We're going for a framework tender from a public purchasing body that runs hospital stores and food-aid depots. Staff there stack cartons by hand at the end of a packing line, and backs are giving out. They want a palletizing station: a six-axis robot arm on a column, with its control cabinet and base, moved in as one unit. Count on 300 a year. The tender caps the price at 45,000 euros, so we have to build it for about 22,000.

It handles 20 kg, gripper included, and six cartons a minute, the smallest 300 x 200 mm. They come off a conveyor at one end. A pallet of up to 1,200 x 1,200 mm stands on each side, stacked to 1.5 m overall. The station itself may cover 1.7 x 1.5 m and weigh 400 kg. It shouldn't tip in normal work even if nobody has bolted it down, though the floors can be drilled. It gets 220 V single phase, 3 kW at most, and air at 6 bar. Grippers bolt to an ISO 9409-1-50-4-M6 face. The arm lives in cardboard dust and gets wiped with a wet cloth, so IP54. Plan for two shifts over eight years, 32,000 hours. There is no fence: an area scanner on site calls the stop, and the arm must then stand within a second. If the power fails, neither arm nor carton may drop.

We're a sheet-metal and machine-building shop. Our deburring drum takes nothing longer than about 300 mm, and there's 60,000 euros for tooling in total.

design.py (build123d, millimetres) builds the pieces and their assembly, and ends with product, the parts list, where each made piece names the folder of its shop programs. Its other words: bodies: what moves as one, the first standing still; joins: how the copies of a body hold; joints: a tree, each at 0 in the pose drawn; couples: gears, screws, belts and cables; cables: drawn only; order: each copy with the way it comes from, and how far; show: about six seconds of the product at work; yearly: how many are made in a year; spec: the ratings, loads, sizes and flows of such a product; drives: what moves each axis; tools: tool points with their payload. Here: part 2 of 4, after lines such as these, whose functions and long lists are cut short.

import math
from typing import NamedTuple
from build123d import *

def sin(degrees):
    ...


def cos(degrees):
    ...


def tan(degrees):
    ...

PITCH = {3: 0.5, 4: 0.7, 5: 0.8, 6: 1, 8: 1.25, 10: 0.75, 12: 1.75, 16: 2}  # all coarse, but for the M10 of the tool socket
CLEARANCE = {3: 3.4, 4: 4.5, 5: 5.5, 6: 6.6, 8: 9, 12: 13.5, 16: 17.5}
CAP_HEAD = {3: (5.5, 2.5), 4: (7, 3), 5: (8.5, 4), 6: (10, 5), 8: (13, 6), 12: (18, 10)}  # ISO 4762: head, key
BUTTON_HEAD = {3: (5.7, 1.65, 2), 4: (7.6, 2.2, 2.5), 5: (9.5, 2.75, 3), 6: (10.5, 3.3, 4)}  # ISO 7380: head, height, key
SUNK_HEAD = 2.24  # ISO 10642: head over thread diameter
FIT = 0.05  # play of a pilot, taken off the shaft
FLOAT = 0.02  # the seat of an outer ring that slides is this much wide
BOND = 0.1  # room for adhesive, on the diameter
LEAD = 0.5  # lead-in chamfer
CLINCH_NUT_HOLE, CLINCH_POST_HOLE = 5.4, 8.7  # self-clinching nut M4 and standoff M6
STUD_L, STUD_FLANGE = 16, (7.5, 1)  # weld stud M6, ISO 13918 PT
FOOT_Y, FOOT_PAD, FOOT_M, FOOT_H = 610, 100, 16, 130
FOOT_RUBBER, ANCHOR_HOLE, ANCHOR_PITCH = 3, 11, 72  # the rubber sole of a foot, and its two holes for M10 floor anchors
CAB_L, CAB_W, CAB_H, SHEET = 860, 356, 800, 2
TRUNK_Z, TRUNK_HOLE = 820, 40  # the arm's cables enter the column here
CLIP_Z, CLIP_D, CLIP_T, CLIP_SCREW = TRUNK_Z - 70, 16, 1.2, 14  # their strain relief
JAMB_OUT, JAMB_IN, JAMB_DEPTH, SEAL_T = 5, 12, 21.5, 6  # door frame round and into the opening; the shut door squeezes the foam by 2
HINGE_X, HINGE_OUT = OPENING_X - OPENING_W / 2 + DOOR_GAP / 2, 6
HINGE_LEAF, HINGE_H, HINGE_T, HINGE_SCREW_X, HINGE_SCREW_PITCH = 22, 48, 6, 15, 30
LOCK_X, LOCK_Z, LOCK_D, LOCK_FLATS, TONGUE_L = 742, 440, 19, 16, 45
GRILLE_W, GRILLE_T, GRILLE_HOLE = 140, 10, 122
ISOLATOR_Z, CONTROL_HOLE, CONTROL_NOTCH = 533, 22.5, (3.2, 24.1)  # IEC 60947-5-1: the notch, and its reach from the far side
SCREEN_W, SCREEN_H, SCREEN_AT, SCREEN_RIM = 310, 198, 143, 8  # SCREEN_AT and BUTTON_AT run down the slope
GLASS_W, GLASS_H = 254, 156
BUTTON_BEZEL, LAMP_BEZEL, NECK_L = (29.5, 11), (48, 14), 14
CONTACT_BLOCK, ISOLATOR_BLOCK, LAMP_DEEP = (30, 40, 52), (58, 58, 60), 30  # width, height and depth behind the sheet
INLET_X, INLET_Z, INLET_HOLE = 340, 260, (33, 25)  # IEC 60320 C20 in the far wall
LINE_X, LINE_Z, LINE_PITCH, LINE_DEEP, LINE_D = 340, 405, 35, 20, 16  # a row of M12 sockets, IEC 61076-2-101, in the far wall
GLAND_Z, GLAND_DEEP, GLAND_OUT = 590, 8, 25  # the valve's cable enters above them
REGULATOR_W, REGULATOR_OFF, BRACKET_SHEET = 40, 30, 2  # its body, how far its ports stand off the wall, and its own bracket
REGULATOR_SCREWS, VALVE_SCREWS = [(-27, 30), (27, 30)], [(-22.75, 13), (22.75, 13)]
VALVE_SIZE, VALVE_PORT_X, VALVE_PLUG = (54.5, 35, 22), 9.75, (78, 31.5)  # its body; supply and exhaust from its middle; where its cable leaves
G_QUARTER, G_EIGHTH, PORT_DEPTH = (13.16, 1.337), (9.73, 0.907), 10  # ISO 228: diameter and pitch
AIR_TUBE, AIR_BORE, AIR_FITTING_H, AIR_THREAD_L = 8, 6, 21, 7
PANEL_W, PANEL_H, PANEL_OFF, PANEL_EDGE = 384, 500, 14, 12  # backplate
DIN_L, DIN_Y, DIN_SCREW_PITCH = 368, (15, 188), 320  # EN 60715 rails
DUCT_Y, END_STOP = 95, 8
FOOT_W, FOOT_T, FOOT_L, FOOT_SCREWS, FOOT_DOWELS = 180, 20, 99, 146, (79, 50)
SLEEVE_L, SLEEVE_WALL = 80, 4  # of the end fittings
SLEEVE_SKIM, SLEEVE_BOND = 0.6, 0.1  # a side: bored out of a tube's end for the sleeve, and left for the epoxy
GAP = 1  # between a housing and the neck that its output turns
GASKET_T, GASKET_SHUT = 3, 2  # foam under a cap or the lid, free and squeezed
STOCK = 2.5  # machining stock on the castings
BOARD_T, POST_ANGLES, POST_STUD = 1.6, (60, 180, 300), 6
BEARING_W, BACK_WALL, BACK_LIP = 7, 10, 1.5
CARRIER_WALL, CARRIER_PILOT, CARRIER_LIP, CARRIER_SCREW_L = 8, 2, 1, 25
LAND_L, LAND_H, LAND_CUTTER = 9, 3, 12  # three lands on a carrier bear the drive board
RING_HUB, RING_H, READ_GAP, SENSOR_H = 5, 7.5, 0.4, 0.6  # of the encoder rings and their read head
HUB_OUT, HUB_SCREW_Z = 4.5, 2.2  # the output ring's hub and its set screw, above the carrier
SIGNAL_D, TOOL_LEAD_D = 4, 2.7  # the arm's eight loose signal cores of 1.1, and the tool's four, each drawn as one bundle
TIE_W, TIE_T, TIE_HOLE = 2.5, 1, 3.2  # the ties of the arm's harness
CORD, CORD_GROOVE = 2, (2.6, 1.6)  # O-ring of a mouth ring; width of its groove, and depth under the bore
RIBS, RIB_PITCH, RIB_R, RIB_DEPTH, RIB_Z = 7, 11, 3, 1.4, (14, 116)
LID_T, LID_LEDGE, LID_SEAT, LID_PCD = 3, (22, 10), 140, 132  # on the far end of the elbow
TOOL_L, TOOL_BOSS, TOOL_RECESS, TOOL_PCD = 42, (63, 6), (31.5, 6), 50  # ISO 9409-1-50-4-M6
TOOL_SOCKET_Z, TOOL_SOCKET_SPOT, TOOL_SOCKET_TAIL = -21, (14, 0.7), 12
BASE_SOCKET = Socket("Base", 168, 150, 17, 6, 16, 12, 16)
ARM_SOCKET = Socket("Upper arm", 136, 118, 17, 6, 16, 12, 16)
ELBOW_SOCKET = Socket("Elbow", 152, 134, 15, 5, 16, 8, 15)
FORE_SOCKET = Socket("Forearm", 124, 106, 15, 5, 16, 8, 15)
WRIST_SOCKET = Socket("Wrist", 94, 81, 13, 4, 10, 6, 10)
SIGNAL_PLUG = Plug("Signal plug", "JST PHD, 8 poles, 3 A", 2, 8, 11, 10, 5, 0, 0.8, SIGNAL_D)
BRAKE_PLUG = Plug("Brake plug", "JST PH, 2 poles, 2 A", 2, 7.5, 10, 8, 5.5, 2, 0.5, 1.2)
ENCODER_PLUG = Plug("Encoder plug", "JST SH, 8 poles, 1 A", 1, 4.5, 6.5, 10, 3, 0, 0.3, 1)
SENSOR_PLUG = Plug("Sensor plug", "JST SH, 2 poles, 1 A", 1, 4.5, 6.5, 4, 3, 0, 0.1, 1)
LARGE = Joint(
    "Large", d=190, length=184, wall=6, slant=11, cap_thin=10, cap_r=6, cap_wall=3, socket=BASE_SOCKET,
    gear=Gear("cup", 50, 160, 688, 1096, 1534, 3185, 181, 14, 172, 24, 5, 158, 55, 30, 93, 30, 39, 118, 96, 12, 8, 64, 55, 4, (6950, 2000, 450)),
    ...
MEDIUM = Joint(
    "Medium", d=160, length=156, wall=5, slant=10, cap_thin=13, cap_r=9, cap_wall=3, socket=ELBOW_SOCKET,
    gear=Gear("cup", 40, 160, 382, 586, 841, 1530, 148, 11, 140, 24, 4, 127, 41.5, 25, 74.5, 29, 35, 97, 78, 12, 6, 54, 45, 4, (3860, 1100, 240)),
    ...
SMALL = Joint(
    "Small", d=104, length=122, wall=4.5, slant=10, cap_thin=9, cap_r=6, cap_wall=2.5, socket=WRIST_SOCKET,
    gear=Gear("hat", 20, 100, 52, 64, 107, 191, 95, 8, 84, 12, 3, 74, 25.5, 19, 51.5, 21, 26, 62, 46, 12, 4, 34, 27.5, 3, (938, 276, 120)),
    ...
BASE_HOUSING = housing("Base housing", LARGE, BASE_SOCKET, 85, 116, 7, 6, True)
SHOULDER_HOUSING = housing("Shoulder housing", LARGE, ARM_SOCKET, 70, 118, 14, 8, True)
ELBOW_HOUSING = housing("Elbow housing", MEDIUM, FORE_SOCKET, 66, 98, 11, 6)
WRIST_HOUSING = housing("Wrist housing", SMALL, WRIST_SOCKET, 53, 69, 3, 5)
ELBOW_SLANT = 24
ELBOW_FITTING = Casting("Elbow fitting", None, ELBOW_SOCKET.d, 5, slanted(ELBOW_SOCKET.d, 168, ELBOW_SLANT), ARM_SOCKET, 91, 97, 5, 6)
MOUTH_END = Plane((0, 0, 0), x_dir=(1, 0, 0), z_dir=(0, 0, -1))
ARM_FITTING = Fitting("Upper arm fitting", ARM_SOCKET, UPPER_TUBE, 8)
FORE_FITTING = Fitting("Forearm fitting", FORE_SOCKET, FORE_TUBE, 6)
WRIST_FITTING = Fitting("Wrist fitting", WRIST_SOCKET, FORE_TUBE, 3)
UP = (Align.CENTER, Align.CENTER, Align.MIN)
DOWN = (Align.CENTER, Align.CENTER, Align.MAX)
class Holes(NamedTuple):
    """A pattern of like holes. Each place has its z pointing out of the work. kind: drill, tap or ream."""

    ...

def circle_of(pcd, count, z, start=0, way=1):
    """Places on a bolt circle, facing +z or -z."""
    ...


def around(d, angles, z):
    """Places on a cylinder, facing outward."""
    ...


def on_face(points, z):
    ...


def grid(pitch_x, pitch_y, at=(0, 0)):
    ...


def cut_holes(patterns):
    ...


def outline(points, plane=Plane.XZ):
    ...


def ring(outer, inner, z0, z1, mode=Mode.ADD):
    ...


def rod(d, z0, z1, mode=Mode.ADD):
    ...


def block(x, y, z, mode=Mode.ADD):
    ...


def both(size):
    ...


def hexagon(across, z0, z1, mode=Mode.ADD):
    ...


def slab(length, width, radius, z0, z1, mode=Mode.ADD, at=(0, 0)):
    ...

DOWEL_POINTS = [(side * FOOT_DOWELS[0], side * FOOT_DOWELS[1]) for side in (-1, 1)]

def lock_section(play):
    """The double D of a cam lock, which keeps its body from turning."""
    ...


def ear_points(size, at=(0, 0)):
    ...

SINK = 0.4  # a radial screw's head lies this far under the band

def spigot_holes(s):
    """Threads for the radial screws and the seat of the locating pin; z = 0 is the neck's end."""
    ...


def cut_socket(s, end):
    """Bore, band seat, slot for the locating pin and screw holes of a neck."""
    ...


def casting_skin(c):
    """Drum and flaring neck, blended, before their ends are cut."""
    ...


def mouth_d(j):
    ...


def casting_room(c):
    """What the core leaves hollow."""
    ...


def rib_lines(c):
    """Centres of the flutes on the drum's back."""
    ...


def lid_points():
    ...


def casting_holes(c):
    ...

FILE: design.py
def make_casting(c):
    j = c.joint
    with BuildPart() as casting:
        add(casting_skin(c))
        split(bisect_by=Plane.XY, keep=Keep.TOP)
        split(bisect_by=c.rim, keep=Keep.BOTTOM)
        split(bisect_by=c.neck_end, keep=Keep.BOTTOM)
        add(casting_room(c), mode=Mode.SUBTRACT)
        cut_socket(c.neck, c.neck_end)
        if j:
            mouth, seat = mouth_d(j) / 2, j.pilot / 2
            bore = [(0, 0), (mouth + LEAD, 0), (mouth, LEAD), (mouth, j.z_ledge), (seat + LEAD, j.z_ledge), (seat, j.z_ledge + LEAD), (seat, j.z_ledge + j.seat_t + 1), (0, j.z_ledge + j.seat_t + 1)]
            revolve(outline(bore), Axis.Z, mode=Mode.SUBTRACT)
        else:
            cut_socket(ELBOW_SOCKET, MOUTH_END)
            step = [(LID_SEAT / 2, -GASKET_SHUT), (c.d * 0.6, -GASKET_SHUT), (c.d * 0.6, 1), (LID_SEAT / 2, 1)]  # the lid's gasket lies in it
            revolve(c.rim * outline(step), Axis(c.rim.origin, c.rim.z_dir), mode=Mode.SUBTRACT)
        cut_holes(casting_holes(c))
        if c.ribbed:
            with Locations(*rib_lines(c)):
                add(flute(), mode=Mode.SUBTRACT)
    return casting.part


def flute():
    with BuildPart() as groove:
        with BuildSketch(Plane.XZ):
            with Locations((0, sum(RIB_Z) / 2)):
                SlotCenterToCenter(RIB_Z[1] - RIB_Z[0], 2 * RIB_R, rotation=90)
            split(bisect_by=Plane.YZ, keep=Keep.BOTTOM)
        revolve(axis=Axis.Z)
    return groove.part


FOOT_END = Plane.XY.offset(FOOT_L)
FOOT_DRAFT, FOOT_WALL, FOOT_SPOT = 1.5, 8, (26, 1.5)
FOOT_WASHER = (24, 13, 2.5)  # ISO 7089, 300 HV. The screws are tightened to 70 N m: 34 kN each, which bear on the casting with 110 MPa
DOWEL_SEAT, DOWEL_SEAT_DEPTH, DOWEL_SLOT_L = 8.03, 13, 10  # under the foot, a reamed hole for one ISO 2338 dowel and, pointing at it, a slot for the other
DOWEL_SLOT_AT, DOWEL_HOLE_AT = DOWEL_POINTS
DOWEL_SLOT_ANGLE = math.degrees(math.atan2(FOOT_DOWELS[1], FOOT_DOWELS[0]))


def foot_skin(below=0.0, above=0.0):
    """Square plate and round neck; the parting lies in the plate's underside."""
    top = BASE_SOCKET.d / 2
    root = top + (FOOT_L - FOOT_T) * tan(FOOT_DRAFT)
    with BuildPart() as skin:
        with BuildSketch(Plane.XY.offset(-below)):
            RectangleRounded(FOOT_W + 2 * below * tan(FOOT_DRAFT), FOOT_W + 2 * below * tan(FOOT_DRAFT), 10 + below * tan(FOOT_DRAFT))
        extrude(amount=FOOT_T + below, taper=FOOT_DRAFT)
        revolve(outline([(0, FOOT_T), (root + 2.5, FOOT_T), (root, FOOT_T + 2.5), (top - above * tan(FOOT_DRAFT), FOOT_L + above), (0, FOOT_L + above)]), Axis.Z)
    return skin.part


def foot_room_profile(below, above):
    throat, wide, step = BASE_SOCKET.bore / 2 - STOCK, BASE_SOCKET.d / 2 - FOOT_WALL, FOOT_L - BASE_SOCKET.depth - 4
    return [(0, -below), (wide, -below), (wide, step - 8), (throat, step), (throat, FOOT_L + above), (0, FOOT_L + above)]


def foot_holes():
    return [Holes(on_face(grid(FOOT_SCREWS, FOOT_SCREWS), FOOT_T), CLEARANCE[12], FOOT_T, recess=FOOT_SPOT),
            Holes([Pos(DOWEL_HOLE_AT) * Rot(180, 0, 0)], DOWEL_SEAT, DOWEL_SEAT_DEPTH, "ream", True)]


def make_arm_foot():
    with BuildPart() as foot:
        add(foot_skin())
        revolve(outline(foot_room_profile(1, 1)), Axis.Z, mode=Mode.SUBTRACT)
        cut_socket(BASE_SOCKET, FOOT_END)
        cut_holes(foot_holes())
        with BuildSketch():
            with Locations(DOWEL_SLOT_AT):
                SlotOverall(DOWEL_SLOT_L, DOWEL_SEAT, rotation=DOWEL_SLOT_ANGLE)
        extrude(amount=DOWEL_SEAT_DEPTH, mode=Mode.SUBTRACT)
    return foot.part


# ---------------------------------------------------------------- arm: caps, gaskets and links

CAP_DRAFT, CAP_CROWN = 1, 2.5
CAP_SEAT, CAP_WELL = 2.5, 6.6  # wells for the three screws
GUIDE_ANGLES = [a + side for a in POST_ANGLES for side in (-15, 15)]
GUIDE_L, GUIDE_W, GUIDE_TIP, GUIDE_PLAY, GUIDE_DRAFT = 6, 2, 1.1, 0.9, 0.5  # ribs that enter the drum's cast bore and centre the cap


def cap_form(j, inset, below=5):
    """The cap's outside, or with inset its inside, before the slanted rim is cut."""
    low = j.rim.origin.Z - j.d / 2 * tan(j.slant)
    r, top = j.d / 2 - inset, j.length - inset
    edge = (r - (top - CAP_CROWN - low) * tan(CAP_DRAFT), top - CAP_CROWN)
    with BuildPart() as form:
        with BuildSketch(Plane.XZ) as section:
            with BuildLine():
                Polyline((0, top), (0, low - below), (r + below * tan(CAP_DRAFT), low - below), edge)
                TangentArc((0, top), edge, tangent=(1, 0))
            make_face()
            fillet(section.vertices().sort_by_distance((*edge, 0))[0], j.cap_r - inset)
        revolve(axis=Axis.Z)
    return form.part


def post_points(j):
    return [(j.post_r * cos(a), j.post_r * sin(a)) for a in POST_ANGLES]


def cap_bosses(j):
    with BuildPart() as bosses:
        with Locations(*on_face(post_points(j), j.z_boss)):
            high = j.length - CAP_CROWN * (2 * j.post_r / j.d) ** 2 - j.cap_wall / 2 - j.z_boss
            Cone(CAP_WELL / 2 + 1.8, CAP_WELL / 2 + 1.8 + high * tan(CAP_DRAFT), high, align=UP)
    return bosses.part


def cap_wells(j):
    with BuildPart() as wells:
        with Locations(*on_face(post_points(j), j.z_boss)):
            Cylinder(CLEARANCE[3] / 2, CAP_SEAT, align=UP)
        with Locations(*on_face(post_points(j), j.z_boss + CAP_SEAT)):
            high = j.length - j.z_boss
            Cone(CAP_WELL / 2, CAP_WELL / 2 + high * tan(CAP_DRAFT), high, align=UP)
    return wells.part


def cap_rim(j):
    return j.rim.offset(GASKET_SHUT * cos(j.slant))


def cap_room(j):
    """The hollow under the cap, with the bosses blended into its roof."""
    with BuildPart() as room:
        add(cap_form(j, j.cap_wall))
        add(cap_bosses(j), mode=Mode.SUBTRACT)
        fillet(room.edges().filter_by(GeomType.BSPLINE), j.cap_wall / 2.5)
    return room.part


def cap_guides(j):
    outer = j.d / 2 - j.wall - GUIDE_PLAY
    with BuildPart() as guides:
        for a in GUIDE_ANGLES:
            rim = cap_rim(j).origin.Z + outer * cos(a) * tan(j.slant) + 1
            tip = rim - 1 - GASKET_SHUT - GUIDE_L
            lean = (j.length - tip) * tan(GUIDE_DRAFT)
            side = [(outer - GUIDE_W, tip), (outer - 0.6, tip), (outer, tip + 3), (outer + 0.1, rim), (j.d / 2, rim), (j.d / 2, j.length), (outer - GUIDE_W - lean, j.length)]
            end = [(-GUIDE_TIP / 2, tip), (GUIDE_TIP / 2, tip), (GUIDE_TIP / 2 + lean, j.length), (-GUIDE_TIP / 2 - lean, j.length)]
            with BuildPart(mode=Mode.PRIVATE) as guide:
                extrude(outline(side), j.cap_wall, both=True)
                extrude(outline(end, Plane.YZ), j.d, both=True, mode=Mode.INTERSECT)
            add(guide.part, rotation=(0, 0, a))
        add(cap_form(j, j.cap_wall / 2, GUIDE_L + 10), mode=Mode.INTERSECT)
    return guides.part


def make_cap(j):
    with BuildPart() as cap:
        add(cap_form(j, 0))
        add(cap_room(j), mode=Mode.SUBTRACT)
        split(bisect_by=cap_rim(j), keep=Keep.TOP)
        add(cap_wells(j), mode=Mode.SUBTRACT)
        add(cap_guides(j))
    return cap.part


def make_cap_gasket(j):
    with BuildPart() as gasket:
        with BuildSketch():
            for r, mode in ((j.d / 2 - 0.2, Mode.ADD), (j.d / 2 - j.wall, Mode.SUBTRACT)):
                Ellipse(r / cos(j.slant), r, mode=mode)
        extrude(amount=GASKET_T)
    return gasket.part


LID_AXES = ((ELBOW_FITTING.d / 2 - 1) / cos(ELBOW_SLANT), ELBOW_FITTING.d / 2 - 1)


def make_lid_gasket():
    with BuildPart() as gasket:
        with BuildSketch():
            Ellipse(*LID_AXES)
            Circle(LID_SEAT / 2 + 0.2, mode=Mode.SUBTRACT)
        extrude(amount=GASKET_T)
    return gasket.part


def make_elbow_lid():
    with BuildPart() as lid:
        with BuildSketch():
            Ellipse(*LID_AXES)
            with Locations(*lid_points()):
                Circle(CLEARANCE[3] / 2, mode=Mode.SUBTRACT)
        extrude(amount=LID_T)
    return lid.part


def link_profile(d, wall, length):
    """Drawn tube, bored at both ends for the fittings' sleeves."""
    bore, seat, deep = d / 2 - wall, d / 2 - wall + SLEEVE_SKIM, SLEEVE_L + 2
    return [(seat, 0, LEAD), (d / 2, 0), (d / 2, length), (seat, length, LEAD), (seat, length - deep), (bore, length - deep), (bore, deep), (seat, deep)]


def make_tube(d, wall, length):
    with BuildPart() as tube:
        revolve(outline(link_profile(d, wall, length)), Axis.Z)
    return tube.part


def fitting_profile(f):
    """z = 0 bears on the neck's end; the spigot lies below, the sleeve for the tube above."""
    s, sleeve, low, top = f.socket, f.tube[0] / 2 - f.tube[1] + SLEEVE_SKIM - SLEEVE_BOND, 0.5 - f.socket.depth, f.flange + SLEEVE_L
    spigot, inner, bore = (s.bore - FIT) / 2, s.bore / 2 - s.ring, sleeve - SLEEVE_WALL
    step = f.flange + 2 if inner < bore else 0
    inside = [(bore, top, LEAD), (bore, step), (inner, step)]
    return [(inner, low, LEAD), (spigot, low, LEAD), (spigot, 0), (s.d / 2, 0), (s.d / 2, f.flange, min(3, (s.d - f.tube[0]) / 2 + 0.3)), (sleeve, f.flange), (sleeve, top, 1), *inside]


def make_fitting(f):
    with BuildPart() as fitting:
        revolve(outline(fitting_profile(f)), Axis.Z)
        cut_holes(spigot_holes(f.socket))
    return fitting.part


def tool_flange_profile():
    """z = 0 is the neck's end, the tool's face lies at -TOOL_L."""
    s, shoulder, floor = WRIST_SOCKET, TOOL_BOSS[1] - TOOL_L, -TOOL_L + 14
    return [(0, floor), (s.bore / 2 - STOCK, floor), (s.bore / 2 - STOCK, -s.depth), (s.bore / 2, -s.depth), (s.bore / 2, 0, LEAD), (s.seat / 2, 0), (s.seat / 2, -s.depth),
            (s.d / 2, -s.depth), (s.d / 2, shoulder, 4), (TOOL_BOSS[0] / 2 - 0.01, shoulder), (TOOL_BOSS[0] / 2 - 0.01, -TOOL_L, LEAD),
            (TOOL_RECESS[0] / 2, -TOOL_L, LEAD), (TOOL_RECESS[0] / 2, TOOL_RECESS[1] - TOOL_L), (0, TOOL_RECESS[1] - TOOL_L)]


def tool_flange_holes():
    return [Holes(circle_of(TOOL_PCD, 4, -TOOL_L, 45, -1), 6, 9, "tap", True), Holes(circle_of(TOOL_PCD, 1, -TOOL_L, 0, -1), 6, 7, "ream", True),
            Holes(around(WRIST_SOCKET.d, [180], TOOL_SOCKET_Z), 10, (WRIST_SOCKET.d - WRIST_SOCKET.bore) / 2 + STOCK, "tap", recess=TOOL_SOCKET_SPOT)]


def make_tool_flange():
    with BuildPart() as flange:
        revolve(outline(tool_flange_profile()), Axis.Z)
        cut_socket(WRIST_SOCKET, Plane.XY)
        cut_holes(tool_flange_holes())
    return flange.part


# ---------------------------------------------------------------- arm: the inside of a joint

NOSE = 4  # the gear's output stands this far out of its body
ROTOR_PILOT = 4
HUB_RIM, HUB_WEB = 3, 4  # what a groove leaves of a wide rotor's hub, to keep its inertia low
REAR_TURN = 120  # carrier and board have their x toward the motor's leads, this far from the neck
ROWS = {"motor": 0, "tube": REAR_TURN, "neck": -REAR_TURN}  # headings of a board's rows of sockets
POWER_Y, SIGNAL_OFF = -6, 8  # a harness's power plug in its row, and the signal plug's middle from that plug's side
ROTOR_SCREW_L = {4: 12, 3: 10}


def coil_room(j):
    return j.motor.d - 2 * j.motor.rim + 2


def coil_groove(j):
    """In a casing's back wall, round the carrier's seat: outer and inner diameter, from z, to z."""
    wall = j.z_back - BACK_WALL
    return coil_room(j), j.carrier.d, wall, wall + j.nest


def casing_profile(j):
    g, m = j.gear, j.motor
    step, shoulder, outer = j.z_seat + g.depth + 0.5, j.z_stack + m.stack, (j.pilot - j.pilot_play) / 2
    lip, seat, wall, coils = j.journal / 2 + 2, (j.bearing_d + FLOAT) / 2, j.z_back - BACK_WALL, coil_room(j) / 2
    ledge, pilot = j.z_back - CARRIER_PILOT, j.carrier.d / 2 - CARRIER_WALL - FIT / 2
    return [(g.body / 2 + FIT / 2, j.z_seat, LEAD), (g.d / 2, j.z_seat), (g.d / 2, j.z_ledge, LEAD), (outer, j.z_ledge), (outer, ledge, LEAD),
            (pilot, ledge), (pilot, j.z_back, 0.3), (lip, j.z_back), (lip, j.z_back - BACK_LIP), (seat, j.z_back - BACK_LIP), (seat, wall, LEAD),
            (coils, wall), (coils, shoulder), (m.d / 2 + BOND / 2, shoulder), (m.d / 2 + BOND / 2, step, LEAD), (g.body / 2 + FIT / 2, step)]


def brake_places(j, z):
    return circle_of(j.brake[0] - 8, 3, z)


def carrier_places(j, z):
    return circle_of(2 * j.post_r, 3, z, POST_ANGLES[0] / 2)


def lead_hole(j):
    return math.ceil(j.board.motor[0].lead + 0.5)


def lead_points(j):
    """Three phases and the winding's temperature sensor, as the carrier lies."""
    return [(math.sqrt(j.lead_r**2 - y**2), y) for y in [(k - 1.5) * (lead_hole(j) + 1.5) for k in range(4)]]


def casing_holes(j):
    return [Holes(circle_of(j.gear.pcd, j.gear.count, j.z_ledge), CLEARANCE[j.gear.screw], j.z_ledge - j.z_seat),
            Holes(carrier_places(j, j.z_back - CARRIER_PILOT), 3, 5.8, "tap", True),
            Holes(brake_places(j, j.z_back), 3, BACK_WALL, "tap"),
            Holes([Rot(0, 0, REAR_TURN) * p for p in on_face(lead_points(j), j.z_back)], lead_hole(j), BACK_WALL)]


def make_motor_casing(j):
    with BuildPart() as casing:
        revolve(outline(casing_profile(j)), Axis.Z)
        if j.nest:
            ring(*coil_groove(j), Mode.SUBTRACT)
        cut_holes(casing_holes(j))
    return casing.part


def rotor_top(j):
    return j.z_stack + j.motor.stack + 2


def hub_top(j):
    """The rotor's seat ends clear of the casing's back wall."""
    return min(rotor_top(j), j.z_back - BACK_WALL - 2)


def hub_groove(j):
    """Outer and inner diameter, from z, to z."""
    return j.motor.bore - 2 * HUB_RIM, j.gear.in_d + 2 * HUB_WEB, j.z_input - ROTOR_PILOT + HUB_WEB, hub_top(j)


def rotor_screw_z(j):
    return j.z_input + ROTOR_SCREW_L[j.gear.in_screw] - 1.25 * j.gear.in_screw


def shaft_profile(j):
    g, seat, front, end = j.gear, (j.motor.bore - BOND) / 2, j.z_input - ROTOR_PILOT, j.z_rings + RING_HUB
    shoulder, bore = min((g.in_pcd - CAP_HEAD[g.in_screw][0] - 0.7) / 2, j.journal / 2 + 1.5), j.tube[0] / 2 + 0.4  # it meets the inner ring only
    journal, slim, ring_seat = j.journal / 2 + 0.005, j.journal / 2 - 0.025, j.flats[1] / 2 - 0.015  # k5 in the bearing, sliding fits behind it
    return [(g.in_d / 2 + FIT / 2, front, LEAD), (seat + 2, front, 0.3), (seat + 2, j.z_stack - 2), (seat, j.z_stack - 2), (seat, hub_top(j), LEAD), (shoulder, hub_top(j)),
            (shoulder, j.z_bearing), (journal, j.z_bearing), (journal, j.z_bearing + BEARING_W), (slim, j.z_bearing + BEARING_W + 1.5),
            (slim, j.z_rings), (ring_seat, j.z_rings), (ring_seat, end, 0.3), (bore, end), (bore, j.z_input), (g.in_d / 2 + FIT / 2, j.z_input)]


def shaft_holes(j):
    g = j.gear
    return [Holes(circle_of(g.in_pcd, 6, hub_top(j)), CLEARANCE[g.in_screw], hub_top(j) - j.z_input, recess=(CAP_HEAD[g.in_screw][0] + 0.5, hub_top(j) - rotor_screw_z(j)))]


def make_rotor_shaft(j):
    with BuildPart() as shaft:
        revolve(outline(shaft_profile(j)), Axis.Z)
        if j.nest:
            ring(*hub_groove(j), Mode.SUBTRACT)
        cut_holes(shaft_holes(j))
        with Locations((0, 0, j.z_back)):  # six flats drive the brake's disc
            with PolarLocations(j.flats[0] / 2, 6, start_angle=30):
                Box(j.journal, j.journal, j.length, align=(Align.MIN, Align.CENTER, Align.MIN), mode=Mode.SUBTRACT)
    return shaft.part


def output_profile(j):
    """z = 0 lies on the gear's output and in the neck's end."""
    s, pilot, tube = j.socket, (j.gear.out_d + FIT) / 2, (j.tube[0] + BOND) / 2
    spigot, inner = (s.bore - FIT) / 2, s.bore / 2 - s.ring
    return [(j.tube[1] / 2, -j.disc, LEAD), (inner, -j.disc), (inner, -s.depth, LEAD), (spigot, -s.depth, LEAD), (spigot, 0, 0.3), (pilot + 4, 0), (pilot + 4, NOSE - 1, 0.3),
            (pilot, NOSE - 1, LEAD), (pilot, 0), (tube, 0, LEAD), (tube, 1.5 - j.disc), (j.tube[1] / 2, 1.5 - j.disc)]


def output_holes(j):
    return [Holes(circle_of(j.gear.out_pcd, j.gear.out_count, -j.disc, way=-1), CLEARANCE[j.gear.out_screw], j.disc), *spigot_holes(j.socket)]


def make_output_flange(j):
    with BuildPart() as flange:
        revolve(outline(output_profile(j)), Axis.Z)
        cut_holes(output_holes(j))
    return flange.part


def cable_tube_z(j):
    return 1.5 - j.disc - GAP, j.z_web + HUB_OUT


def cable_tube_profile(j):
    (z0, z1), outer, inner = cable_tube_z(j), j.tube[0] / 2, j.tube[1] / 2
    return [(inner, z0, 0.3), (outer, z0, 0.3), (outer, z1, 0.3), (inner, z1, 0.3)]


def make_cable_tube(j):
    with BuildPart() as tube:
        revolve(outline(cable_tube_profile(j)), Axis.Z)
    return tube.part

def carrier_profile(j):
    """z = 0 is the back of the motor casing. The pilot and the seats of read head and bearing are bored together."""
    c, outside = j.carrier, j.carrier.bearing[2]
    r, bore, head, seat, lip = c.d / 2, c.d / 2 - CARRIER_WALL, (c.head + FIT) / 2, outside / 2 - 0.005, outside / 2 - 1
    reader, web = j.z_reader - j.z_back, j.z_web - j.z_back
    return [(bore, -CARRIER_PILOT, 0.3), (r, -CARRIER_PILOT, 0.3), (r, web + LAND_H), (bore, web + LAND_H), (bore, web), (lip, web), (lip, web - CARRIER_LIP),
            (seat, web - CARRIER_LIP), (seat, reader + BOARD_T, 0.3), (head, reader + BOARD_T), (head, reader, 0.3), (bore, reader)]


def land_gaps(j):
    """From and to, in degrees, of the cutter's way between two lands."""
    half = math.degrees((LAND_L + LAND_CUTTER) / 2 / j.post_r)
    return [(a + half, a + 120 - half) for a in POST_ANGLES]


def reader_places(j, z, way=1):
    return circle_of(j.carrier.head - 7, 3, z, POST_ANGLES[0], way)


def carrier_screw_z(j):
    return j.z_back - CARRIER_PILOT + CARRIER_SCREW_L - 5


def carrier_holes(j):
    web = j.z_web - j.z_back
    return [Holes(carrier_places(j, web), CLEARANCE[3], web + CARRIER_PILOT, recess=(6, j.z_web - carrier_screw_z(j))),
            Holes(on_face(post_points(j), web + LAND_H), 3, POST_STUD - BOARD_T + 0.8, "tap", True),
            Holes(reader_places(j, web), 3, j.z_web - j.z_reader - BOARD_T, "tap")]


def make_carrier(j):
    c = j.carrier
    with BuildPart() as carrier:
        revolve(outline(carrier_profile(j)), Axis.Z)
        with BuildSketch(Plane.XY.offset(j.z_web - j.z_back)):
            for start, end in land_gaps(j):
                with BuildLine(mode=Mode.PRIVATE) as way:
                    CenterArc((0, 0), j.post_r, start, end - start)
                SlotArc(way.edge(), LAND_CUTTER)
        extrude(amount=LAND_H, mode=Mode.SUBTRACT)
        block((0, c.d), both(c.window), (-CARRIER_PILOT, j.z_reader - j.z_back), Mode.SUBTRACT)  # lets out the leads of motor, brake and read head
        cut_holes(carrier_holes(j))
    return carrier.part


def mouth_ring_l(j):
    return j.z_seat - j.gear.flange - j.gear.screw


def mouth_ring_profile(j):
    """Pushed into the mouth until it meets the screw heads; an O-ring keeps it there."""
    outer, inner = mouth_d(j) / 2 - 0.15, j.gear.body / 2 + 0.2
    return [(inner, 0), (outer, 0), (outer, mouth_ring_l(j), LEAD), (inner, mouth_ring_l(j), LEAD)]


def mouth_ring_groove(j):
    """Diameter of its floor, and its two flanks."""
    return mouth_d(j) - 2 * CORD_GROOVE[1], *[mouth_ring_l(j) / 2 + z for z in both(CORD_GROOVE[0])]


def mouth_ring_holes(j):
    return [Holes(circle_of(j.gear.body + 9, 2, 0, way=-1), 3, mouth_ring_l(j) - 3, "tap", True)]  # two screws pull it out


def make_mouth_ring(j):
    with BuildPart() as cover:
        revolve(outline(mouth_ring_profile(j)), Axis.Z)
        ring(mouth_d(j), *mouth_ring_groove(j), Mode.SUBTRACT)
        cut_holes(mouth_ring_holes(j))
    return cover.part


def signal_y(power):
    return POWER_Y + power.wide / 2 + SIGNAL_OFF


def plus_y(power, row):
    """A power plug's plus contact, from its middle, across its row."""
    return power.plus * power.pitch / 2 * (-1 if row == "tube" else 1)


def board_plugs(j):
    """Each plug of a drive board, and its place. Those of the harness through the cable tube face inward, all others outward."""
    b, plugs = j.board, {}
    for row, (power, power_x, signal_x, _) in (("tube", b.tube), ("neck", b.neck)):
        for role, plug, x, y in (("power", power, power_x, POWER_Y), ("signal", SIGNAL_PLUG, signal_x, signal_y(power))):
            plugs[f"{row} {role}"] = (plug, Rot(0, 0, ROWS[row]) * Pos(x, y, BOARD_T) * Rot(0, 0, 180 * (row == "tube")))
    for role, plug, at in (("motor", b.motor[0], (b.motor[1], 0)), ("brake", BRAKE_PLUG, b.brake), ("encoder", ENCODER_PLUG, b.encoder), ("sensor", SENSOR_PLUG, b.sensor)):
        plugs[role] = (plug, Pos(*at, BOARD_T))
    return plugs


def board_ties(j):
    """A tie binds each harness down to the board, over its power plug and its signal cores: the plug, and the tie's place."""
    return [(power, Rot(0, 0, ROWS[row]) * Pos(x, 0, BOARD_T)) for row, (power, _, _, x) in (("tube", j.board.tube), ("neck", j.board.neck))]


def tie_span(power):
    return POWER_Y - power.wide / 2, signal_y(power) + SIGNAL_D / 2


def tie_places(j):
    return [place * Pos(0, y + side * TIE_T / 2) for power, place in board_ties(j) for y, side in zip(tie_span(power), (-1, 1))]


def board_outline(j):
    b = j.board
    with BuildSketch() as plan:
        Circle(b.d / 2)
        if b.flat < b.d / 2:
            with Locations(*[Rot(0, 0, ROWS[row]) * Pos(b.flat, 0) for row in ("motor", "neck")]):
                Rectangle(b.d, b.d, align=(Align.MIN, Align.CENTER), mode=Mode.SUBTRACT)
        Circle(b.hole / 2, mode=Mode.SUBTRACT)
    return plan.sketch


def make_drive_board(j):
    with BuildPart() as board:
        extrude(board_outline(j), BOARD_T)
        cut_holes([Holes(on_face(post_points(j), BOARD_T), 3.2, BOARD_T), Holes(tie_places(j), TIE_HOLE, BOARD_T)])
        cut_holes([Holes([place * p for p in pins], d, BOARD_T) for plug, place in board_plugs(j).values() for pins, d in plug.holes])
    return board.part


# ---------------------------------------------------------------- bought parts of a joint


def make_gear_housing(j):
    g, front = j.gear, NOSE - GAP
    with BuildPart() as case:
        revolve(outline([(g.out_d / 2 + 0.45, front), (g.body / 2, front, 0.8), (g.body / 2, j.z_seat - g.flange), (g.d / 2, j.z_seat - g.flange, 0.5), (g.d / 2, j.z_seat), (g.body / 2, j.z_seat),
                         (g.body / 2, j.z_seat + g.depth, 0.8), (g.shaft / 2 + 0.05, j.z_seat + g.depth), (g.shaft / 2 + 0.05, j.z_seat - 2), (g.out_d / 2 + 0.05, j.z_seat - 2), (g.out_d / 2 + 0.05, front + 2)]), Axis.Z)
        cut_holes([Holes(circle_of(g.pcd, g.count, j.z_seat), CLEARANCE[g.screw], g.flange)])
    return case.part


def gear_output_holes(j):
    return [Holes(circle_of(j.gear.out_pcd, j.gear.out_count, -GAP, way=-1), j.gear.out_screw, 2 * j.gear.out_screw, "tap", True)]


def make_gear_output(j):
    g = j.gear
    with BuildPart() as output:
        revolve(outline([(g.shaft / 2 + 0.45, -GAP, 0.5), (g.out_d / 2, -GAP, 0.5), (g.out_d / 2, j.z_seat - 2.05), (g.shaft / 2 + 0.45, j.z_seat - 2.05)]), Axis.Z)
        cut_holes(gear_output_holes(j))
    return output.part


def gear_input_holes(j):
    return [Holes(circle_of(j.gear.in_pcd, 6, j.z_input), j.gear.in_screw, 1.25 * j.gear.in_screw + 1.2, "tap", True)]


def make_gear_input(j):
    g, collar = j.gear, j.z_seat + j.gear.depth + 0.05
    with BuildPart() as shaft:
        revolve(outline([(g.bore / 2, 0), (g.shaft / 2, 0, 0.5), (g.shaft / 2, collar), (g.in_d / 2, collar), (g.in_d / 2, j.z_input, 0.4), (g.bore / 2, j.z_input)]), Axis.Z)
        for h in gear_input_holes(j):
            with Locations(*h.places):
                Cylinder(h.d / 2, h.depth, align=DOWN, mode=Mode.SUBTRACT)
    return shaft.part


def make_stator(j):
    m, stack_end, coil_end = j.motor, j.z_stack + j.motor.stack, j.z_coils + j.motor.length
    outer, inner = m.d / 2 - m.rim, m.gap_d / 2 + 1.3
    with BuildPart() as stator:
        revolve(outline([(inner, j.z_coils, 1.5), (outer, j.z_coils, 1.5), (outer, j.z_stack), (m.d / 2, j.z_stack), (m.d / 2, stack_end, 0.4), (outer, stack_end), (outer, coil_end, 1.5),
                         (inner, coil_end, 1.5), (inner, stack_end), (m.gap_d / 2, stack_end), (m.gap_d / 2, j.z_stack), (inner, j.z_stack)]), Axis.Z)
        with Locations((0, 0, j.z_coils), (0, 0, coil_end)):
            with PolarLocations((outer + inner) / 2, m.slots, start_angle=84):
                Box(outer - inner + 2, 1.2, (m.length - m.stack) * 0.75, mode=Mode.SUBTRACT)  # between the coils
    return stator.part


def make_rotor(j):
    with BuildPart() as rotor:
        outer, inner = j.motor.gap_d / 2 - 0.6, j.motor.bore / 2
        revolve(outline([(inner, j.z_stack - 2, 0.4), (outer, j.z_stack - 2), (outer, rotor_top(j)), (inner, rotor_top(j), 0.4)]), Axis.Z)
    return rotor.part


def make_bearing_ring(bore, outside, width, outer):
    land = (outside - bore) * 0.16
    seat, inward = (outside / 2, -land) if outer else (bore / 2, land)
    with BuildPart() as race:
        revolve(outline([(seat, 0, 0.3), (seat + inward, 0), (seat + inward, width), (seat, width, 0.3)]), Axis.Z)
        if outer:  # shields and balls
            ring(outside - land, bore + 2 * land + 0.1, 0.3, width - 0.3)
        with Locations((0, 0, width / 2)):  # the balls' track
            Torus((outside + bore) / 4, land - 0.02 * outer, mode=Mode.ADD if outer else Mode.SUBTRACT)
    return race.part


def make_wave_washer(j):
    """Three waves, at their working height."""
    outer, inner, sheet, high, _ = j.washer
    rims = [Edge.make_spline([(d / 2 * cos(a), d / 2 * sin(a), (high - sheet) / 2 * (1 + cos(3 * a))) for a in range(0, 360, 10)], periodic=True) for d in (inner, outer)]
    with BuildPart() as washer:
        extrude(Face.make_surface_from_curves(*rims), sheet, dir=(0, 0, 1))
    return washer.part


def cord_bore(j):
    return mouth_d(j) - 2 * CORD


def make_o_ring(j):
    with BuildPart() as cord:
        Torus((cord_bore(j) + CORD) / 2, CORD / 2)
    return cord.part


def brake_disc_z(j):
    return j.z_back + 2.5, j.z_back + 5.5


def make_brake(j):
    """Friction plate, spring-loaded armature and coil, as one body."""
    d, high, _ = j.brake
    with BuildPart() as brake:
        ring(d, j.journal + 5, j.z_back, j.z_back + high)
        rod(d - 14, brake_disc_z(j)[0] - 0.05, brake_disc_z(j)[1] + 0.05, Mode.SUBTRACT)
        ring(d, d - 1, j.z_back + 7.5, j.z_back + 8, Mode.SUBTRACT)
        cut_holes([Holes(brake_places(j, j.z_back + high), CLEARANCE[3], high, sink=SUNK_HEAD * 3 + 2 * SINK)])
    return brake.part


def make_brake_disc(j):
    """Its steel hub slides on the shaft's six flats."""
    with BuildPart() as disc:
        rod(j.brake[0] - 15, *brake_disc_z(j))
        rod(j.journal + 4, j.z_back + 1, j.z_back + 10)
        with BuildSketch(Plane.XY.offset(j.z_back)):
            Circle(j.journal / 2 + FIT)
            RegularPolygon((j.flats[0] + FIT) / 2, 6, major_radius=False, mode=Mode.INTERSECT)
        extrude(amount=j.brake[1], mode=Mode.SUBTRACT)
    return disc.part


SET_SCREW_ANGLE = 210  # toward the low side of the drum's rim, where a key reaches it


def motor_ring_holes(j):
    outer = j.carrier.rings[0]
    return [Holes(around(outer, [SET_SCREW_ANGLE], RING_HUB / 2), 3, (outer - j.flats[1]) / 2, "tap")]


def make_motor_ring(j):
    """It sits on the rotor shaft's end, against a shoulder."""
    outer, between = j.carrier.rings
    with BuildPart() as track:
        revolve(outline([(j.flats[1] / 2, 0, 0.2), (outer / 2, 0), (outer / 2, RING_H), (between / 2, RING_H), (between / 2, RING_HUB), (j.flats[1] / 2, RING_HUB)]), Axis.Z)
        cut_holes(motor_ring_holes(j))
    return track.part


def output_ring_holes(j):
    hub = j.carrier.bearing[1]
    return [Holes(around(hub, [SET_SCREW_ANGLE], j.z_web + HUB_SCREW_Z - j.z_rings), 3, (hub - j.tube[0]) / 2, "tap")]


def make_output_ring(j):
    """Its hub is pressed into a bearing of its own up to a shoulder, which sets the gap to the read head; the cable tube only turns it."""
    track_r, hub, bore = j.carrier.rings[1] / 2 - 1, j.carrier.bearing[1] / 2 + 0.005, j.tube[0] / 2 + 0.1
    low, shoulder, top = RING_HUB + 0.5, j.z_steady - j.z_rings, j.z_web + HUB_OUT - j.z_rings
    with BuildPart() as track:
        revolve(outline([(bore, low, 0.3), (track_r, low), (track_r, RING_H), (hub + 1, RING_H), (hub + 1, shoulder), (hub, shoulder), (hub, top, 0.3), (bore, top)]), Axis.Z)
        cut_holes(output_ring_holes(j))
    return track.part


def make_read_head(j):
    c = j.carrier
    with BuildPart() as head:
        ring(c.head, c.bearing[1] + 3, 0, BOARD_T)
        cut_holes([Holes(reader_places(j, BOARD_T), 3.2, BOARD_T)])
        with Locations((0, sum(c.rings) / 4, 0), (0, c.rings[1] / 2 - 3, 0), (0, 3 - c.rings[1] / 2, 0)):  # one sensor for the rotor, two opposite ones for the output
            Box(5, 2.5, SENSOR_H, align=DOWN)
    return head.part


def make_heat_pad(c):
    with BuildPart() as pad:
        block(c.pad[:2], both(c.pad[2]), (0, c.pad[3]))
    return pad.part


def make_plug(p):
    with BuildPart() as plug:
        block((-p.back, p.mouth), both(p.wide), (0, p.high))
        section = [(-p.wide / 2, 0, p.high / 5), (p.wide / 2, 0), (p.wide / 2, p.high), (-p.wide / 2, p.high, p.high / 5)]  # its two bevels key it
        extrude(outline(section, Plane.YZ.offset(p.mouth)), p.tail - p.mouth, dir=(1, 0, 0))
    return plug.part


def make_cable_tie(power):
    """It passes through two holes of the board; z = 0 is the board's top."""
    (left, right), over = tie_span(power), (SIGNAL_PLUG.high + SIGNAL_D) / 2
    inside = [(left, -BOARD_T), (right, -BOARD_T), (right, over), (POWER_Y + power.wide / 2, power.high), (left, power.high)]
    with BuildPart() as tie:
        with BuildSketch(Plane.YZ):
            Polygon(*inside, align=None)
            offset(amount=TIE_T)
            Polygon(*inside, align=None, mode=Mode.SUBTRACT)
        extrude(amount=TIE_W / 2, both=True)
    return tie.part


def make_standoff(length):
    with BuildPart() as post:
        hexagon(5.5, 0, length)
        rod(3, -POST_STUD, 0)
        rod(3, length - 4.5, length, Mode.SUBTRACT)
    return post.part


def make_cable_bush(hole):
    with BuildPart() as bush:
        bore = hole / 2
        revolve(outline([(bore - 1, -6), (bore + 0.02, -6, 0.3), (bore + 0.02, 0), (bore + 1, 0), (bore + 1, 1), (bore - 1, 1, 0.6)]), Axis.Z)
    return bush.part


def make_tool_socket():
    with BuildPart() as socket:
        rod(10, -TOOL_SOCKET_TAIL, 0)
        rod(13, 0, 3)
        ring(8, 5.4, -4, 3, Mode.SUBTRACT)
    return socket.part


# ---------------------------------------------------------------- standard fasteners


def make_cap_screw(m, length):
    head, key = CAP_HEAD[m]
    with BuildPart() as screw:
        revolve(outline([(0, -length), (m / 2, -length, m / 10), (m / 2, 0), (head / 2, 0), (head / 2, m, m / 12), (0, m)]), Axis.Z)
        hexagon(key, 0.45 * m, m, Mode.SUBTRACT)
    return screw.part


def make_button_screw(m, length):
    head, high, key = BUTTON_HEAD[m]
    with BuildPart() as screw:
        revolve(outline([(0, -length), (m / 2, -length, m / 10), (m / 2, 0), (head / 2, 0), (head / 2, 0.15 * high), (0.45 * head, 0.4 * high), (0.22 * head, high), (0, high)]), Axis.Z)
        hexagon(key, 0.35 * high, high, Mode.SUBTRACT)
    return screw.part


def make_sunk_screw(m, length):
    head = SUNK_HEAD * m
    with BuildPart() as screw:
        revolve(outline([(0, -length), (m / 2, -length, m / 10), (m / 2, (m - head) / 2), (head / 2, 0), (0, 0)]), Axis.Z)
        hexagon(BUTTON_HEAD[m][2], -0.4 * m, 0, Mode.SUBTRACT)
    return screw.part


def make_set_screw(m, length):
    with BuildPart() as screw:
        revolve(outline([(0, -length), (m / 2, -length, m / 6), (m / 2, 0), (0, 0)]), Axis.Z)
        hexagon(m / 2, -0.4 * m, 0, Mode.SUBTRACT)
    return screw.part


def make_nut(m, across, high):
    with BuildPart() as nut:
        hexagon(across, 0, high)
        Hole(m / 2)
    return nut.part


def make_washer(outer, inner, thick):
    with BuildPart() as washer:
        ring(outer, inner, 0, thick)
    return washer.part


def make_dowel(d, length):
    with BuildPart() as pin:
        revolve(outline([(0, 0), (d / 2, 0, d / 10), (d / 2, length, d / 10), (0, length)]), Axis.Z)
    return pin.part


# ---------------------------------------------------------------- bought parts of base and cabinet; z = 0 is the outside of the sheet


def anchor_holes():
    return [Holes(circle_of(ANCHOR_PITCH, 2, 24, 30), ANCHOR_HOLE, 24)]


def make_levelling_foot():
    with BuildPart() as foot:
        revolve(outline([(0, FOOT_RUBBER), (FOOT_PAD / 2, FOOT_RUBBER), (FOOT_PAD / 2, 9, 2), (26, 10), (18, 14), (13, 24), (FOOT_M / 2, 24), (FOOT_M / 2, FOOT_H, 1.5), (0, FOOT_H)]), Axis.Z)
        hexagon(22, 24, 34)
        cut_holes(anchor_holes())
    return foot.part


def make_foot_rubber():
    with BuildPart() as rubber:
        rod(FOOT_PAD, 0, FOOT_RUBBER)
        cut_holes(anchor_holes())
    return rubber.part


def make_hinge_leaf(on_door):
    """The pin stands on the y axis, HINGE_OUT above the sheet."""
    way = 1 if on_door else -1
    knuckles = [both(HINGE_H / 2 - 0.2)] if on_door else [(-HINGE_H / 2, -HINGE_H / 4), (HINGE_H / 4, HINGE_H / 2)]
    with BuildPart() as leaf:
        slab(HINGE_LEAF - HINGE_OUT, HINGE_H, 3, 0, HINGE_T, at=(way * (HINGE_LEAF + HINGE_OUT) / 2, 0))
        for y in knuckles:
            block(sorted((0, way * 10)), y, (0.5, HINGE_T))
            with Locations(Pos(0, sum(y) / 2, HINGE_OUT) * Rot(90, 0, 0)):
                Cylinder(HINGE_OUT - 0.5, y[1] - y[0])
        with Locations(Pos(0, 0, HINGE_OUT) * Rot(90, 0, 0)):
            Cylinder(2.55 if on_door else 2.5, HINGE_H, mode=Mode.SUBTRACT if on_door else Mode.ADD)
        cut_holes([Holes(hinge_places(way, HINGE_T), CLEARANCE[4], HINGE_T, sink=SUNK_HEAD * 4)])
    return leaf.part


def hinge_places(way, z):
    return on_face([(way * HINGE_SCREW_X, y) for y in both(HINGE_SCREW_PITCH)], z)


LOCK_DEEP = SHEET + JAMB_DEPTH + 0.2  # the tongue turns behind the door frame


def make_lock_body():
    with BuildPart() as lock:
        with BuildSketch():
            with Locations((0, 22)):
                SlotOverall(82, 28, rotation=90)
        extrude(amount=7, taper=12)
        extrude(lock_section(0), 0.1 - LOCK_DEEP)
        rod(12.1, -LOCK_DEEP, 7, Mode.SUBTRACT)
        slab(12, 38, 4, 5.5, 7, Mode.SUBTRACT, at=(0, 35))
    return lock.part


def make_lock_barrel():
    with BuildPart() as barrel:
        rod(12, -LOCK_DEEP, 8)
        rod(15, 7.05, 9)
        block(both(2), both(8), (6, 9), Mode.SUBTRACT)
        block(both(8), both(8), (-LOCK_DEEP - 2.8, -LOCK_DEEP))
        rod(5, -LOCK_DEEP - 3, -LOCK_DEEP + 8, Mode.SUBTRACT)
    return barrel.part


def make_lock_tongue():
    with BuildPart() as tongue:
        slab(18, TONGUE_L + 9, 6, -LOCK_DEEP - 3, -LOCK_DEEP, at=(0, (9 - TONGUE_L) / 2))
        for side in (-1, 1):  # ramps draw the door in against its seal
            ramp = outline([(3 * side, -LOCK_DEEP), (9 * side, -LOCK_DEEP - 2), (9 * side, -LOCK_DEEP)], Plane.XZ.offset(20))
            extrude(ramp, TONGUE_L, dir=(0, -1, 0), mode=Mode.SUBTRACT)
        block(both(8.05), both(8.05), (-LOCK_DEEP - 3, 0), Mode.SUBTRACT)
    return tongue.part


def make_grille(with_fan):
    """Louvred filter frame that snaps into its cut-out; one has a 120 mm fan behind the mat."""
    inside = GRILLE_HOLE - 0.6
    with BuildPart() as grille:
        slab(GRILLE_W, GRILLE_W, 4, 0, GRILLE_T)
        chamfer(grille.edges().group_by(Axis.Z)[-1], 2)
        slab(inside, inside, 2, -48 if with_fan else -14, 0)
        block(both(GRILLE_HOLE + 1), both(30), (-SHEET - 2, -SHEET))  # catches
        slab(inside - 5, inside - 5, 2, -50, 3, Mode.SUBTRACT)
        with Locations(*[Pos(0, (k - 5.5) * 9.5, GRILLE_T / 2) * Rot(35, 0, 0) for k in range(12)]):
            Box(inside - 7, 4.5, 2 * GRILLE_T, mode=Mode.SUBTRACT)
        if with_fan:
            rod(44, -48, -20)
            block(both(inside - 2), both(5), (-48, -45))
            with Locations(*[Rot(0, 0, k * 360 / 7) * Pos(37, 0, -32) * Rot(40, 0, 0) for k in range(7)]):
                Box(36, 26, 1.5)
    return grille.part


def make_screen_case():
    with BuildPart() as case:
        slab(SCREEN_W, SCREEN_H, 4, 0, 5)
        chamfer(case.edges().group_by(Axis.Z)[-1], 1.5)
        slab(SCREEN_W - 2 * SCREEN_RIM - 1, SCREEN_H - 2 * SCREEN_RIM - 1, 2, -42, 0)
        with Locations(*grid(SCREEN_W / 2, SCREEN_H - 2 * SCREEN_RIM - 1)):
            block(both(20), both(2.2), (-SHEET - 3, -SHEET))  # clips
        slab(GLASS_W + 2, GLASS_H + 2, 2, 3, 5, Mode.SUBTRACT)
    return case.part


def make_screen_glass():
    with BuildPart() as glass:
        slab(GLASS_W, GLASS_H, 1, 3, 4.5)
    return glass.part


def control_neck(keyed=True):
    """The threaded neck of a 22 mm control, and the lug that keeps it from turning."""
    rod(22, -NECK_L, 0)
    if keyed:
        block(both(CONTROL_NOTCH[0] - 0.4), (0, CONTROL_NOTCH[1] - CONTROL_HOLE / 2 - 0.3), (0.3 - SHEET, 0))


def make_control_body(bezel, high, keyed=True):
    with BuildPart() as body:
        revolve(outline([(0, 0), (bezel / 2, 0), (bezel / 2, high, 1), (0, high)]), Axis.Z)
        control_neck(keyed)
        if not keyed:  # a lamp's terminals pass the hole
            slab(14, 16, 2, -LAMP_DEEP, -NECK_L)
    return body.part


def make_contact_block(width, height, deep):
    """It clips on the neck's end, behind the nut."""
    with BuildPart() as contacts:
        slab(width, height, 2, -deep, 4 - NECK_L)
        rod(22.05, -NECK_L, 0, Mode.SUBTRACT)
    return contacts.part


def make_button_cap():
    z = BUTTON_BEZEL[1]
    with BuildPart() as cap:
        rod(22, z, z + 3)
        fillet(cap.edges().sort_by(Axis.Z)[-1], 1.2)
    return cap.part


def make_selector_knob():
    z = BUTTON_BEZEL[1]
    with BuildPart() as knob:
        rod(22, z, z + 2)
        slab(7, 24, 2, z + 2, z + 14)
    return knob.part


def make_mushroom():
    z = BUTTON_BEZEL[1]
    with BuildPart() as head:
        rod(40, z + 12, z + 26)
        fillet(head.edges().sort_by(Axis.Z)[-1], 8)
        rod(24, z, z + 12)
    return head.part


def make_lamp_dome():
    z = LAMP_BEZEL[1]
    with BuildPart() as dome:
        rod(46, z, z + 26)
        fillet(dome.edges().sort_by(Axis.Z)[-1], 20)
    return dome.part


def make_isolator_body():
    with BuildPart() as body:
        slab(64, 64, 5, 0, 12)
        control_neck()
    return body.part


def make_isolator_knob():
    with BuildPart() as knob:
        rod(54, 12, 24)
        slab(14, 58, 5, 24, 42)
    return knob.part


def make_inlet():
    w, h = INLET_HOLE
    with BuildPart() as inlet:
        slab(w + 6, h + 6, 3, 0, 3)
        slab(w - 0.4, h - 0.4, 1.5, -26, 0)
        block(both(w + 1), both(8), (-SHEET - 2, -SHEET))
        slab(w - 4, h - 4, 3, -18, 3, Mode.SUBTRACT)
        with Locations((-6.5, -4), (6.5, -4), (0, 4)):
            block(both(5), both(2), (-18, -4))
    return inlet.part


def regulator_ports():
    """Inlet and outlet."""
    return [Pos(x, 0, REGULATOR_OFF) * Rot(0, math.copysign(90, x), 0) for x in both(REGULATOR_W)]


def make_air_regulator():
    """Filter regulator on its bracket, y up: the knob above, the bowl with its drain below, the gauge in front."""
    with BuildPart() as regulator:
        block(both(REGULATOR_W), both(REGULATOR_W), [REGULATOR_OFF + z for z in both(REGULATOR_W)])
        bowl_and_knob = [(0, -100), (4, -100), (4, -88), (18, -88, 8), (18, -20), (14, -20), (14, 40), (15, 40), (15, 66, 2), (0, 66)]
        revolve(outline(bowl_and_knob, Plane.XY.offset(REGULATOR_OFF)), Axis((0, 0, REGULATOR_OFF), (0, 1, 0)))
        rod(36, REGULATOR_OFF + REGULATOR_W / 2, REGULATOR_OFF + REGULATOR_W / 2 + 20)
        slab(70, 36, 3, 0, BRACKET_SHEET, at=(0, 22))
        block(both(REGULATOR_W), (REGULATOR_W / 2, REGULATOR_W / 2 + BRACKET_SHEET), (0, REGULATOR_OFF + REGULATOR_W / 2))
        cut_holes([Holes(on_face(REGULATOR_SCREWS, BRACKET_SHEET), CLEARANCE[4], BRACKET_SHEET),
                   Holes(regulator_ports(), G_QUARTER[0], PORT_DEPTH, blind=True), Holes(regulator_ports()[:1], AIR_BORE, REGULATOR_W)])
    return regulator.part


def valve_ports():
    """Supply, outlet and exhaust."""
    _, tall, thick = VALVE_SIZE
    return [Pos(x, side * tall / 2, thick / 2) * Rot(-90 * side, 0, 0) for x, side in ((-VALVE_PORT_X, -1), (0, 1), (VALVE_PORT_X, -1))]


def make_vacuum_valve():
    """Spool valve at rest, open from supply to outlet, with pilot, coil and plug as one body; y is up."""
    (length, tall, thick), (supply, outlet, exhaust) = VALVE_SIZE, valve_ports()
    with BuildPart() as valve:
        block(both(length), both(tall), (0, thick))
        block((-length / 2 - 5, length / 2 + 14), both(tall - 1), (0.5, thick - 0.5))  # end cover and pilot
        block((length / 2 + 14, length / 2 + 43), (-12.5, 42.5), (1, thick - 1))  # coil and plug
        with Locations(Pos(*VALVE_PLUG, thick / 2) * Rot(0, 90, 0)):
            Cylinder(8, 12, align=DOWN)
        block((-VALVE_PORT_X - AIR_BORE / 2, AIR_BORE / 2), both(AIR_BORE), [thick / 2 + z for z in both(AIR_BORE)], Mode.SUBTRACT)
        cut_holes([Holes(on_face(VALVE_SCREWS, thick), 4.3, thick), Holes([supply, outlet], G_QUARTER[0], PORT_DEPTH, blind=True),
                   Holes([supply, outlet], AIR_BORE, tall / 2, blind=True), Holes([exhaust], G_EIGHTH[0], PORT_DEPTH, blind=True)])
    return valve.part


def make_air_fitting():
    with BuildPart() as fitting:
        rod(G_QUARTER[0], -AIR_THREAD_L, 0)
        hexagon(16, 0, 5.5)
        rod(13.8, 5.5, AIR_FITTING_H - 2.5)
        rod(12, AIR_FITTING_H - 2.5, AIR_FITTING_H)  # release collar
        rod(AIR_TUBE + 0.2, 2.5, AIR_FITTING_H, Mode.SUBTRACT)
        Hole(AIR_BORE / 2)
    return fitting.part


def make_silencer():
    with BuildPart() as silencer:
        revolve(outline([(0, -AIR_THREAD_L), (G_EIGHTH[0] / 2, -AIR_THREAD_L, LEAD), (G_EIGHTH[0] / 2, 0), (5.5, 0), (4, 18, 1), (0, 18)]), Axis.Z)
        hexagon(13, 0, 4)
        rod(5, -AIR_THREAD_L, 15, Mode.SUBTRACT)
    return silencer.part


def make_cable_gland():
    with BuildPart() as gland:
        rod(LINE_D, -GLAND_DEEP, 0)
        hexagon(19, 0, 3.5)
        revolve(outline([(0, 3.5), (7.6, 3.5), (7.6, 5.5), (10.6, 5.5), (10.6, GLAND_OUT, 3), (0, GLAND_OUT)]), Axis.Z)
        Hole(4)
    return gland.part


def make_line_socket():
    with BuildPart() as socket:
        rod(LINE_D, -LINE_DEEP, 0)
        hexagon(19, 0, 4)
        rod(15, 4, 13)
        ring(12, 8, 4, 13, Mode.SUBTRACT)
    return socket.part


def make_grommet():
    flange = 2.2
    with BuildPart() as grommet:
        for z in (0, -SHEET - flange):
            rod(TRUNK_HOLE + 8, z, z + flange)
        fillet(grommet.edges(), 0.4 * flange)
        rod(TRUNK_HOLE, -SHEET, 0)
        Hole(TRUNK_HOLE / 2 - 4)
    return grommet.part


def make_cable_clip():
    """The cables run along y; its screw stands on the z axis."""
    centre = (-CLIP_SCREW, CLIP_D / 2 + CLIP_T)
    with BuildPart() as clip:
        with BuildSketch(Plane.XZ):
            Polygon((-CLIP_SCREW, 0), (5, 0), (5, 2 * CLIP_T), (-CLIP_SCREW, 2 * CLIP_T), align=None)
            with Locations(centre):
                Circle(CLIP_D / 2 + CLIP_T)
                Circle(CLIP_D / 2, mode=Mode.SUBTRACT)
        extrude(amount=5, both=True)
        Hole(2.2)
    return clip.part


def make_earth_stud():
    flange, high = STUD_FLANGE
    with BuildPart() as stud:
        rod(flange, 0, high)
        revolve(outline([(0, high), (3, high), (3, STUD_L, 0.6), (0, STUD_L)]), Axis.Z)
    return stud.part


def make_clinch_post():
    with BuildPart() as post:
        ring(CLINCH_POST_HOLE, 6, 0, SHEET + PANEL_OFF)
    return post.part


def make_clinch_nut():
    with BuildPart() as nut:
        ring(7.9, 4, 0, 2)
        ring(CLINCH_NUT_HOLE, 4, -0.9, 0)
    return nut.part


def make_earth_lug():
    with BuildPart() as lug:
        ring(12, 6.4, 0, 1)
        block((5, 20), both(5), (0, 1))
        block((12, 20), both(5), (1, 5))
    return lug.part


def make_din_rail():
    half = [(0, 0), (13.5, 0), (13.5, 6.5), (17.5, 6.5), (17.5, 7.5), (12.5, 7.5), (12.5, 1), (0, 1)]
    with BuildPart() as rail:
        extrude(outline(half[1:-1] + [(-y, z) for y, z in half[-2:0:-1]], Plane.YZ), DIN_L / 2, both=True)
        cut_holes([Holes(on_face([(x, 0) for x in both(DIN_SCREW_PITCH)], 1), CLEARANCE[4], 1)])
    return rail.part


def make_duct():
    with BuildPart() as duct:
        block(both(DIN_L), both(25), (0, 40))
        block(both(DIN_L), both(22), (1.5, 40), Mode.SUBTRACT)
        with GridLocations(20, 0, 17, 1):
            block(both(6), both(26), (12, 40), Mode.SUBTRACT)
        cut_holes([Holes(on_face([(x, 0) for x in both(DIN_SCREW_PITCH)], 1.5), CLEARANCE[4], 1.5)])
    return duct.part


def make_rail_unit(width, height, depth):
    """Switchgear for a 35 mm rail: a terminal shoulder above and below the front, and a clip behind."""
    with BuildPart() as unit:
        block(both(width), both(height), (4, depth - 16))
        block(both(width), both(height - 40), (depth - 16, depth))
        block(both(width), both(35), (6.5, 7.5), Mode.SUBTRACT)
        block(both(width), both(33.8), (4, 6.5), Mode.SUBTRACT)
        with Locations((0, 0, depth - 16)):
            with GridLocations(9, height - 12, max(2, min(8, int(width // 10))), 2):
                Cylinder(2, 3, align=DOWN, mode=Mode.SUBTRACT)
    return unit.part


def make_end_stop():
    with BuildPart() as stop:
        block(both(END_STOP), both(45), (4, 35))
        block(both(END_STOP), both(35), (6.5, 7.5), Mode.SUBTRACT)
        block(both(END_STOP), both(33.8), (4, 6.5), Mode.SUBTRACT)
    return stop.part


def make_box_unit(width, height, depth):
    """A vented metal case on a foot with four screw holes."""
    with BuildPart() as unit:
        block(both(width), both(height), (0, depth))
        block(both(width), both(height + 24), (0, 1.5))
        cut_holes([Holes(on_face(ear_points((width, height)), 1.5), CLEARANCE[4], 1.5)])
        with Locations((0, -15, depth)):
            with GridLocations(12, 0, int(width // 16), 1):
                Box(4, height - 70, 4, mode=Mode.SUBTRACT)
    return unit.part


# ---------------------------------------------------------------- parts list

WHITE, OFF_WHITE, BLACK, BLUE = "#ece9e0 paint", "#dcd8ce paint", "black paint", "#231d42 plastic"
S235, DC01, AL6061, AL7075, A356 = "mild steel S235", "steel DC01", "aluminium 6061-T6", "aluminium 7075-T6", "aluminium A356"
FOAM = "#d0d0d4 foam"
SIZES = (LARGE, MEDIUM, SMALL)
CASTINGS = (BASE_HOUSING, SHOULDER_HOUSING, ELBOW_FITTING, ELBOW_HOUSING, WRIST_HOUSING)
SOCKETS = (BASE_SOCKET, ARM_SOCKET, ELBOW_SOCKET, FORE_SOCKET, WRIST_SOCKET)
FITTINGS = (ARM_FITTING, FORE_FITTING, WRIST_FITTING)
PIECES = {}


def made(name, material, finish, **more):
    PIECES[name] = {"folder": name.lower().replace(" ", "_"), "material": material, "finish": finish, **more}

def bought(name, what, material, finish, grams, threads=()):
    PIECES[name] = {"bought": what, "material": material, "finish": finish, "grams": grams, **({"threads": list(threads)} if threads else {})}


def thread(d, z0, z1, male=False, pitch=None):
    return {"male": male, "d": d, "pitch": pitch or PITCH[d], "from": [0, 0, z0], "to": [0, 0, z1]}


def tapped(patterns):
    return [{"male": False, "d": h.d, "pitch": PITCH[h.d], "from": p.position, "to": (p * Pos(0, 0, -h.depth)).position} for h in patterns for p in h.places]


def ports(places, size):
    return [{"male": False, "d": size[0], "pitch": size[1], "from": p.position, "to": (p * Pos(0, 0, -PORT_DEPTH)).position} for p in places]


def screw(kind, m, length):
    """Cap screws are of class 12.9, sunk and button screws of 10.9. All that hold the arm are set with medium threadlocker and a torque wrench, the M12 to 70 N m."""
    name = f"{kind} screw M{m}x{length}"
    if kind == "Sealing":
        bought(name, f"button head sealing screw M{m} x {length}, O-ring under the head", "stainless steel 304", "bright steel", 0.6, [thread(m, 0, -length, True)])
        return name
    PIECES[name] = {"bought": {"Cap": "ISO4762", "Button": "ISO7380", "Sunk": "ISO10642", "Set": "ISO4026"}[kind] + f" M{m}x{length}", "finish": "zinc steel" if kind == "Button" else "blackened steel"}
    return name


for name in ("Outrigger", "Side rail", "Cross tube", "Tube cap", "Foot boss", "Fork strap", "Bed plate", "Deck",
             "Column", "Column sole", "Column head", "Column collar", "Gusset", "Cover stay"):
    made(name, S235, BLACK)
for name in ("Column cover", "Cover top", "Cabinet wall", "Console", "Bulkhead", "Cabinet floor", "Door frame", "Door"):
    made(name, DC01, OFF_WHITE)
made("Door seal", "foam", "black foam")
made("Backplate", "galvanised steel DX51D", "zinc steel")
made("Cover packer", "galvanised steel DX51D", "zinc steel")
made("Rating plate", "aluminium 5052-H32", "aluminium")
made("Arm foot", A356, WHITE)
made("Elbow lid", "ABS", BLUE)
made("Lid gasket", "foam", FOAM)
made("Upper arm tube", AL6061, WHITE)
made("Forearm tube", AL6061, WHITE)
made("Tool flange", AL6061, "aluminium")
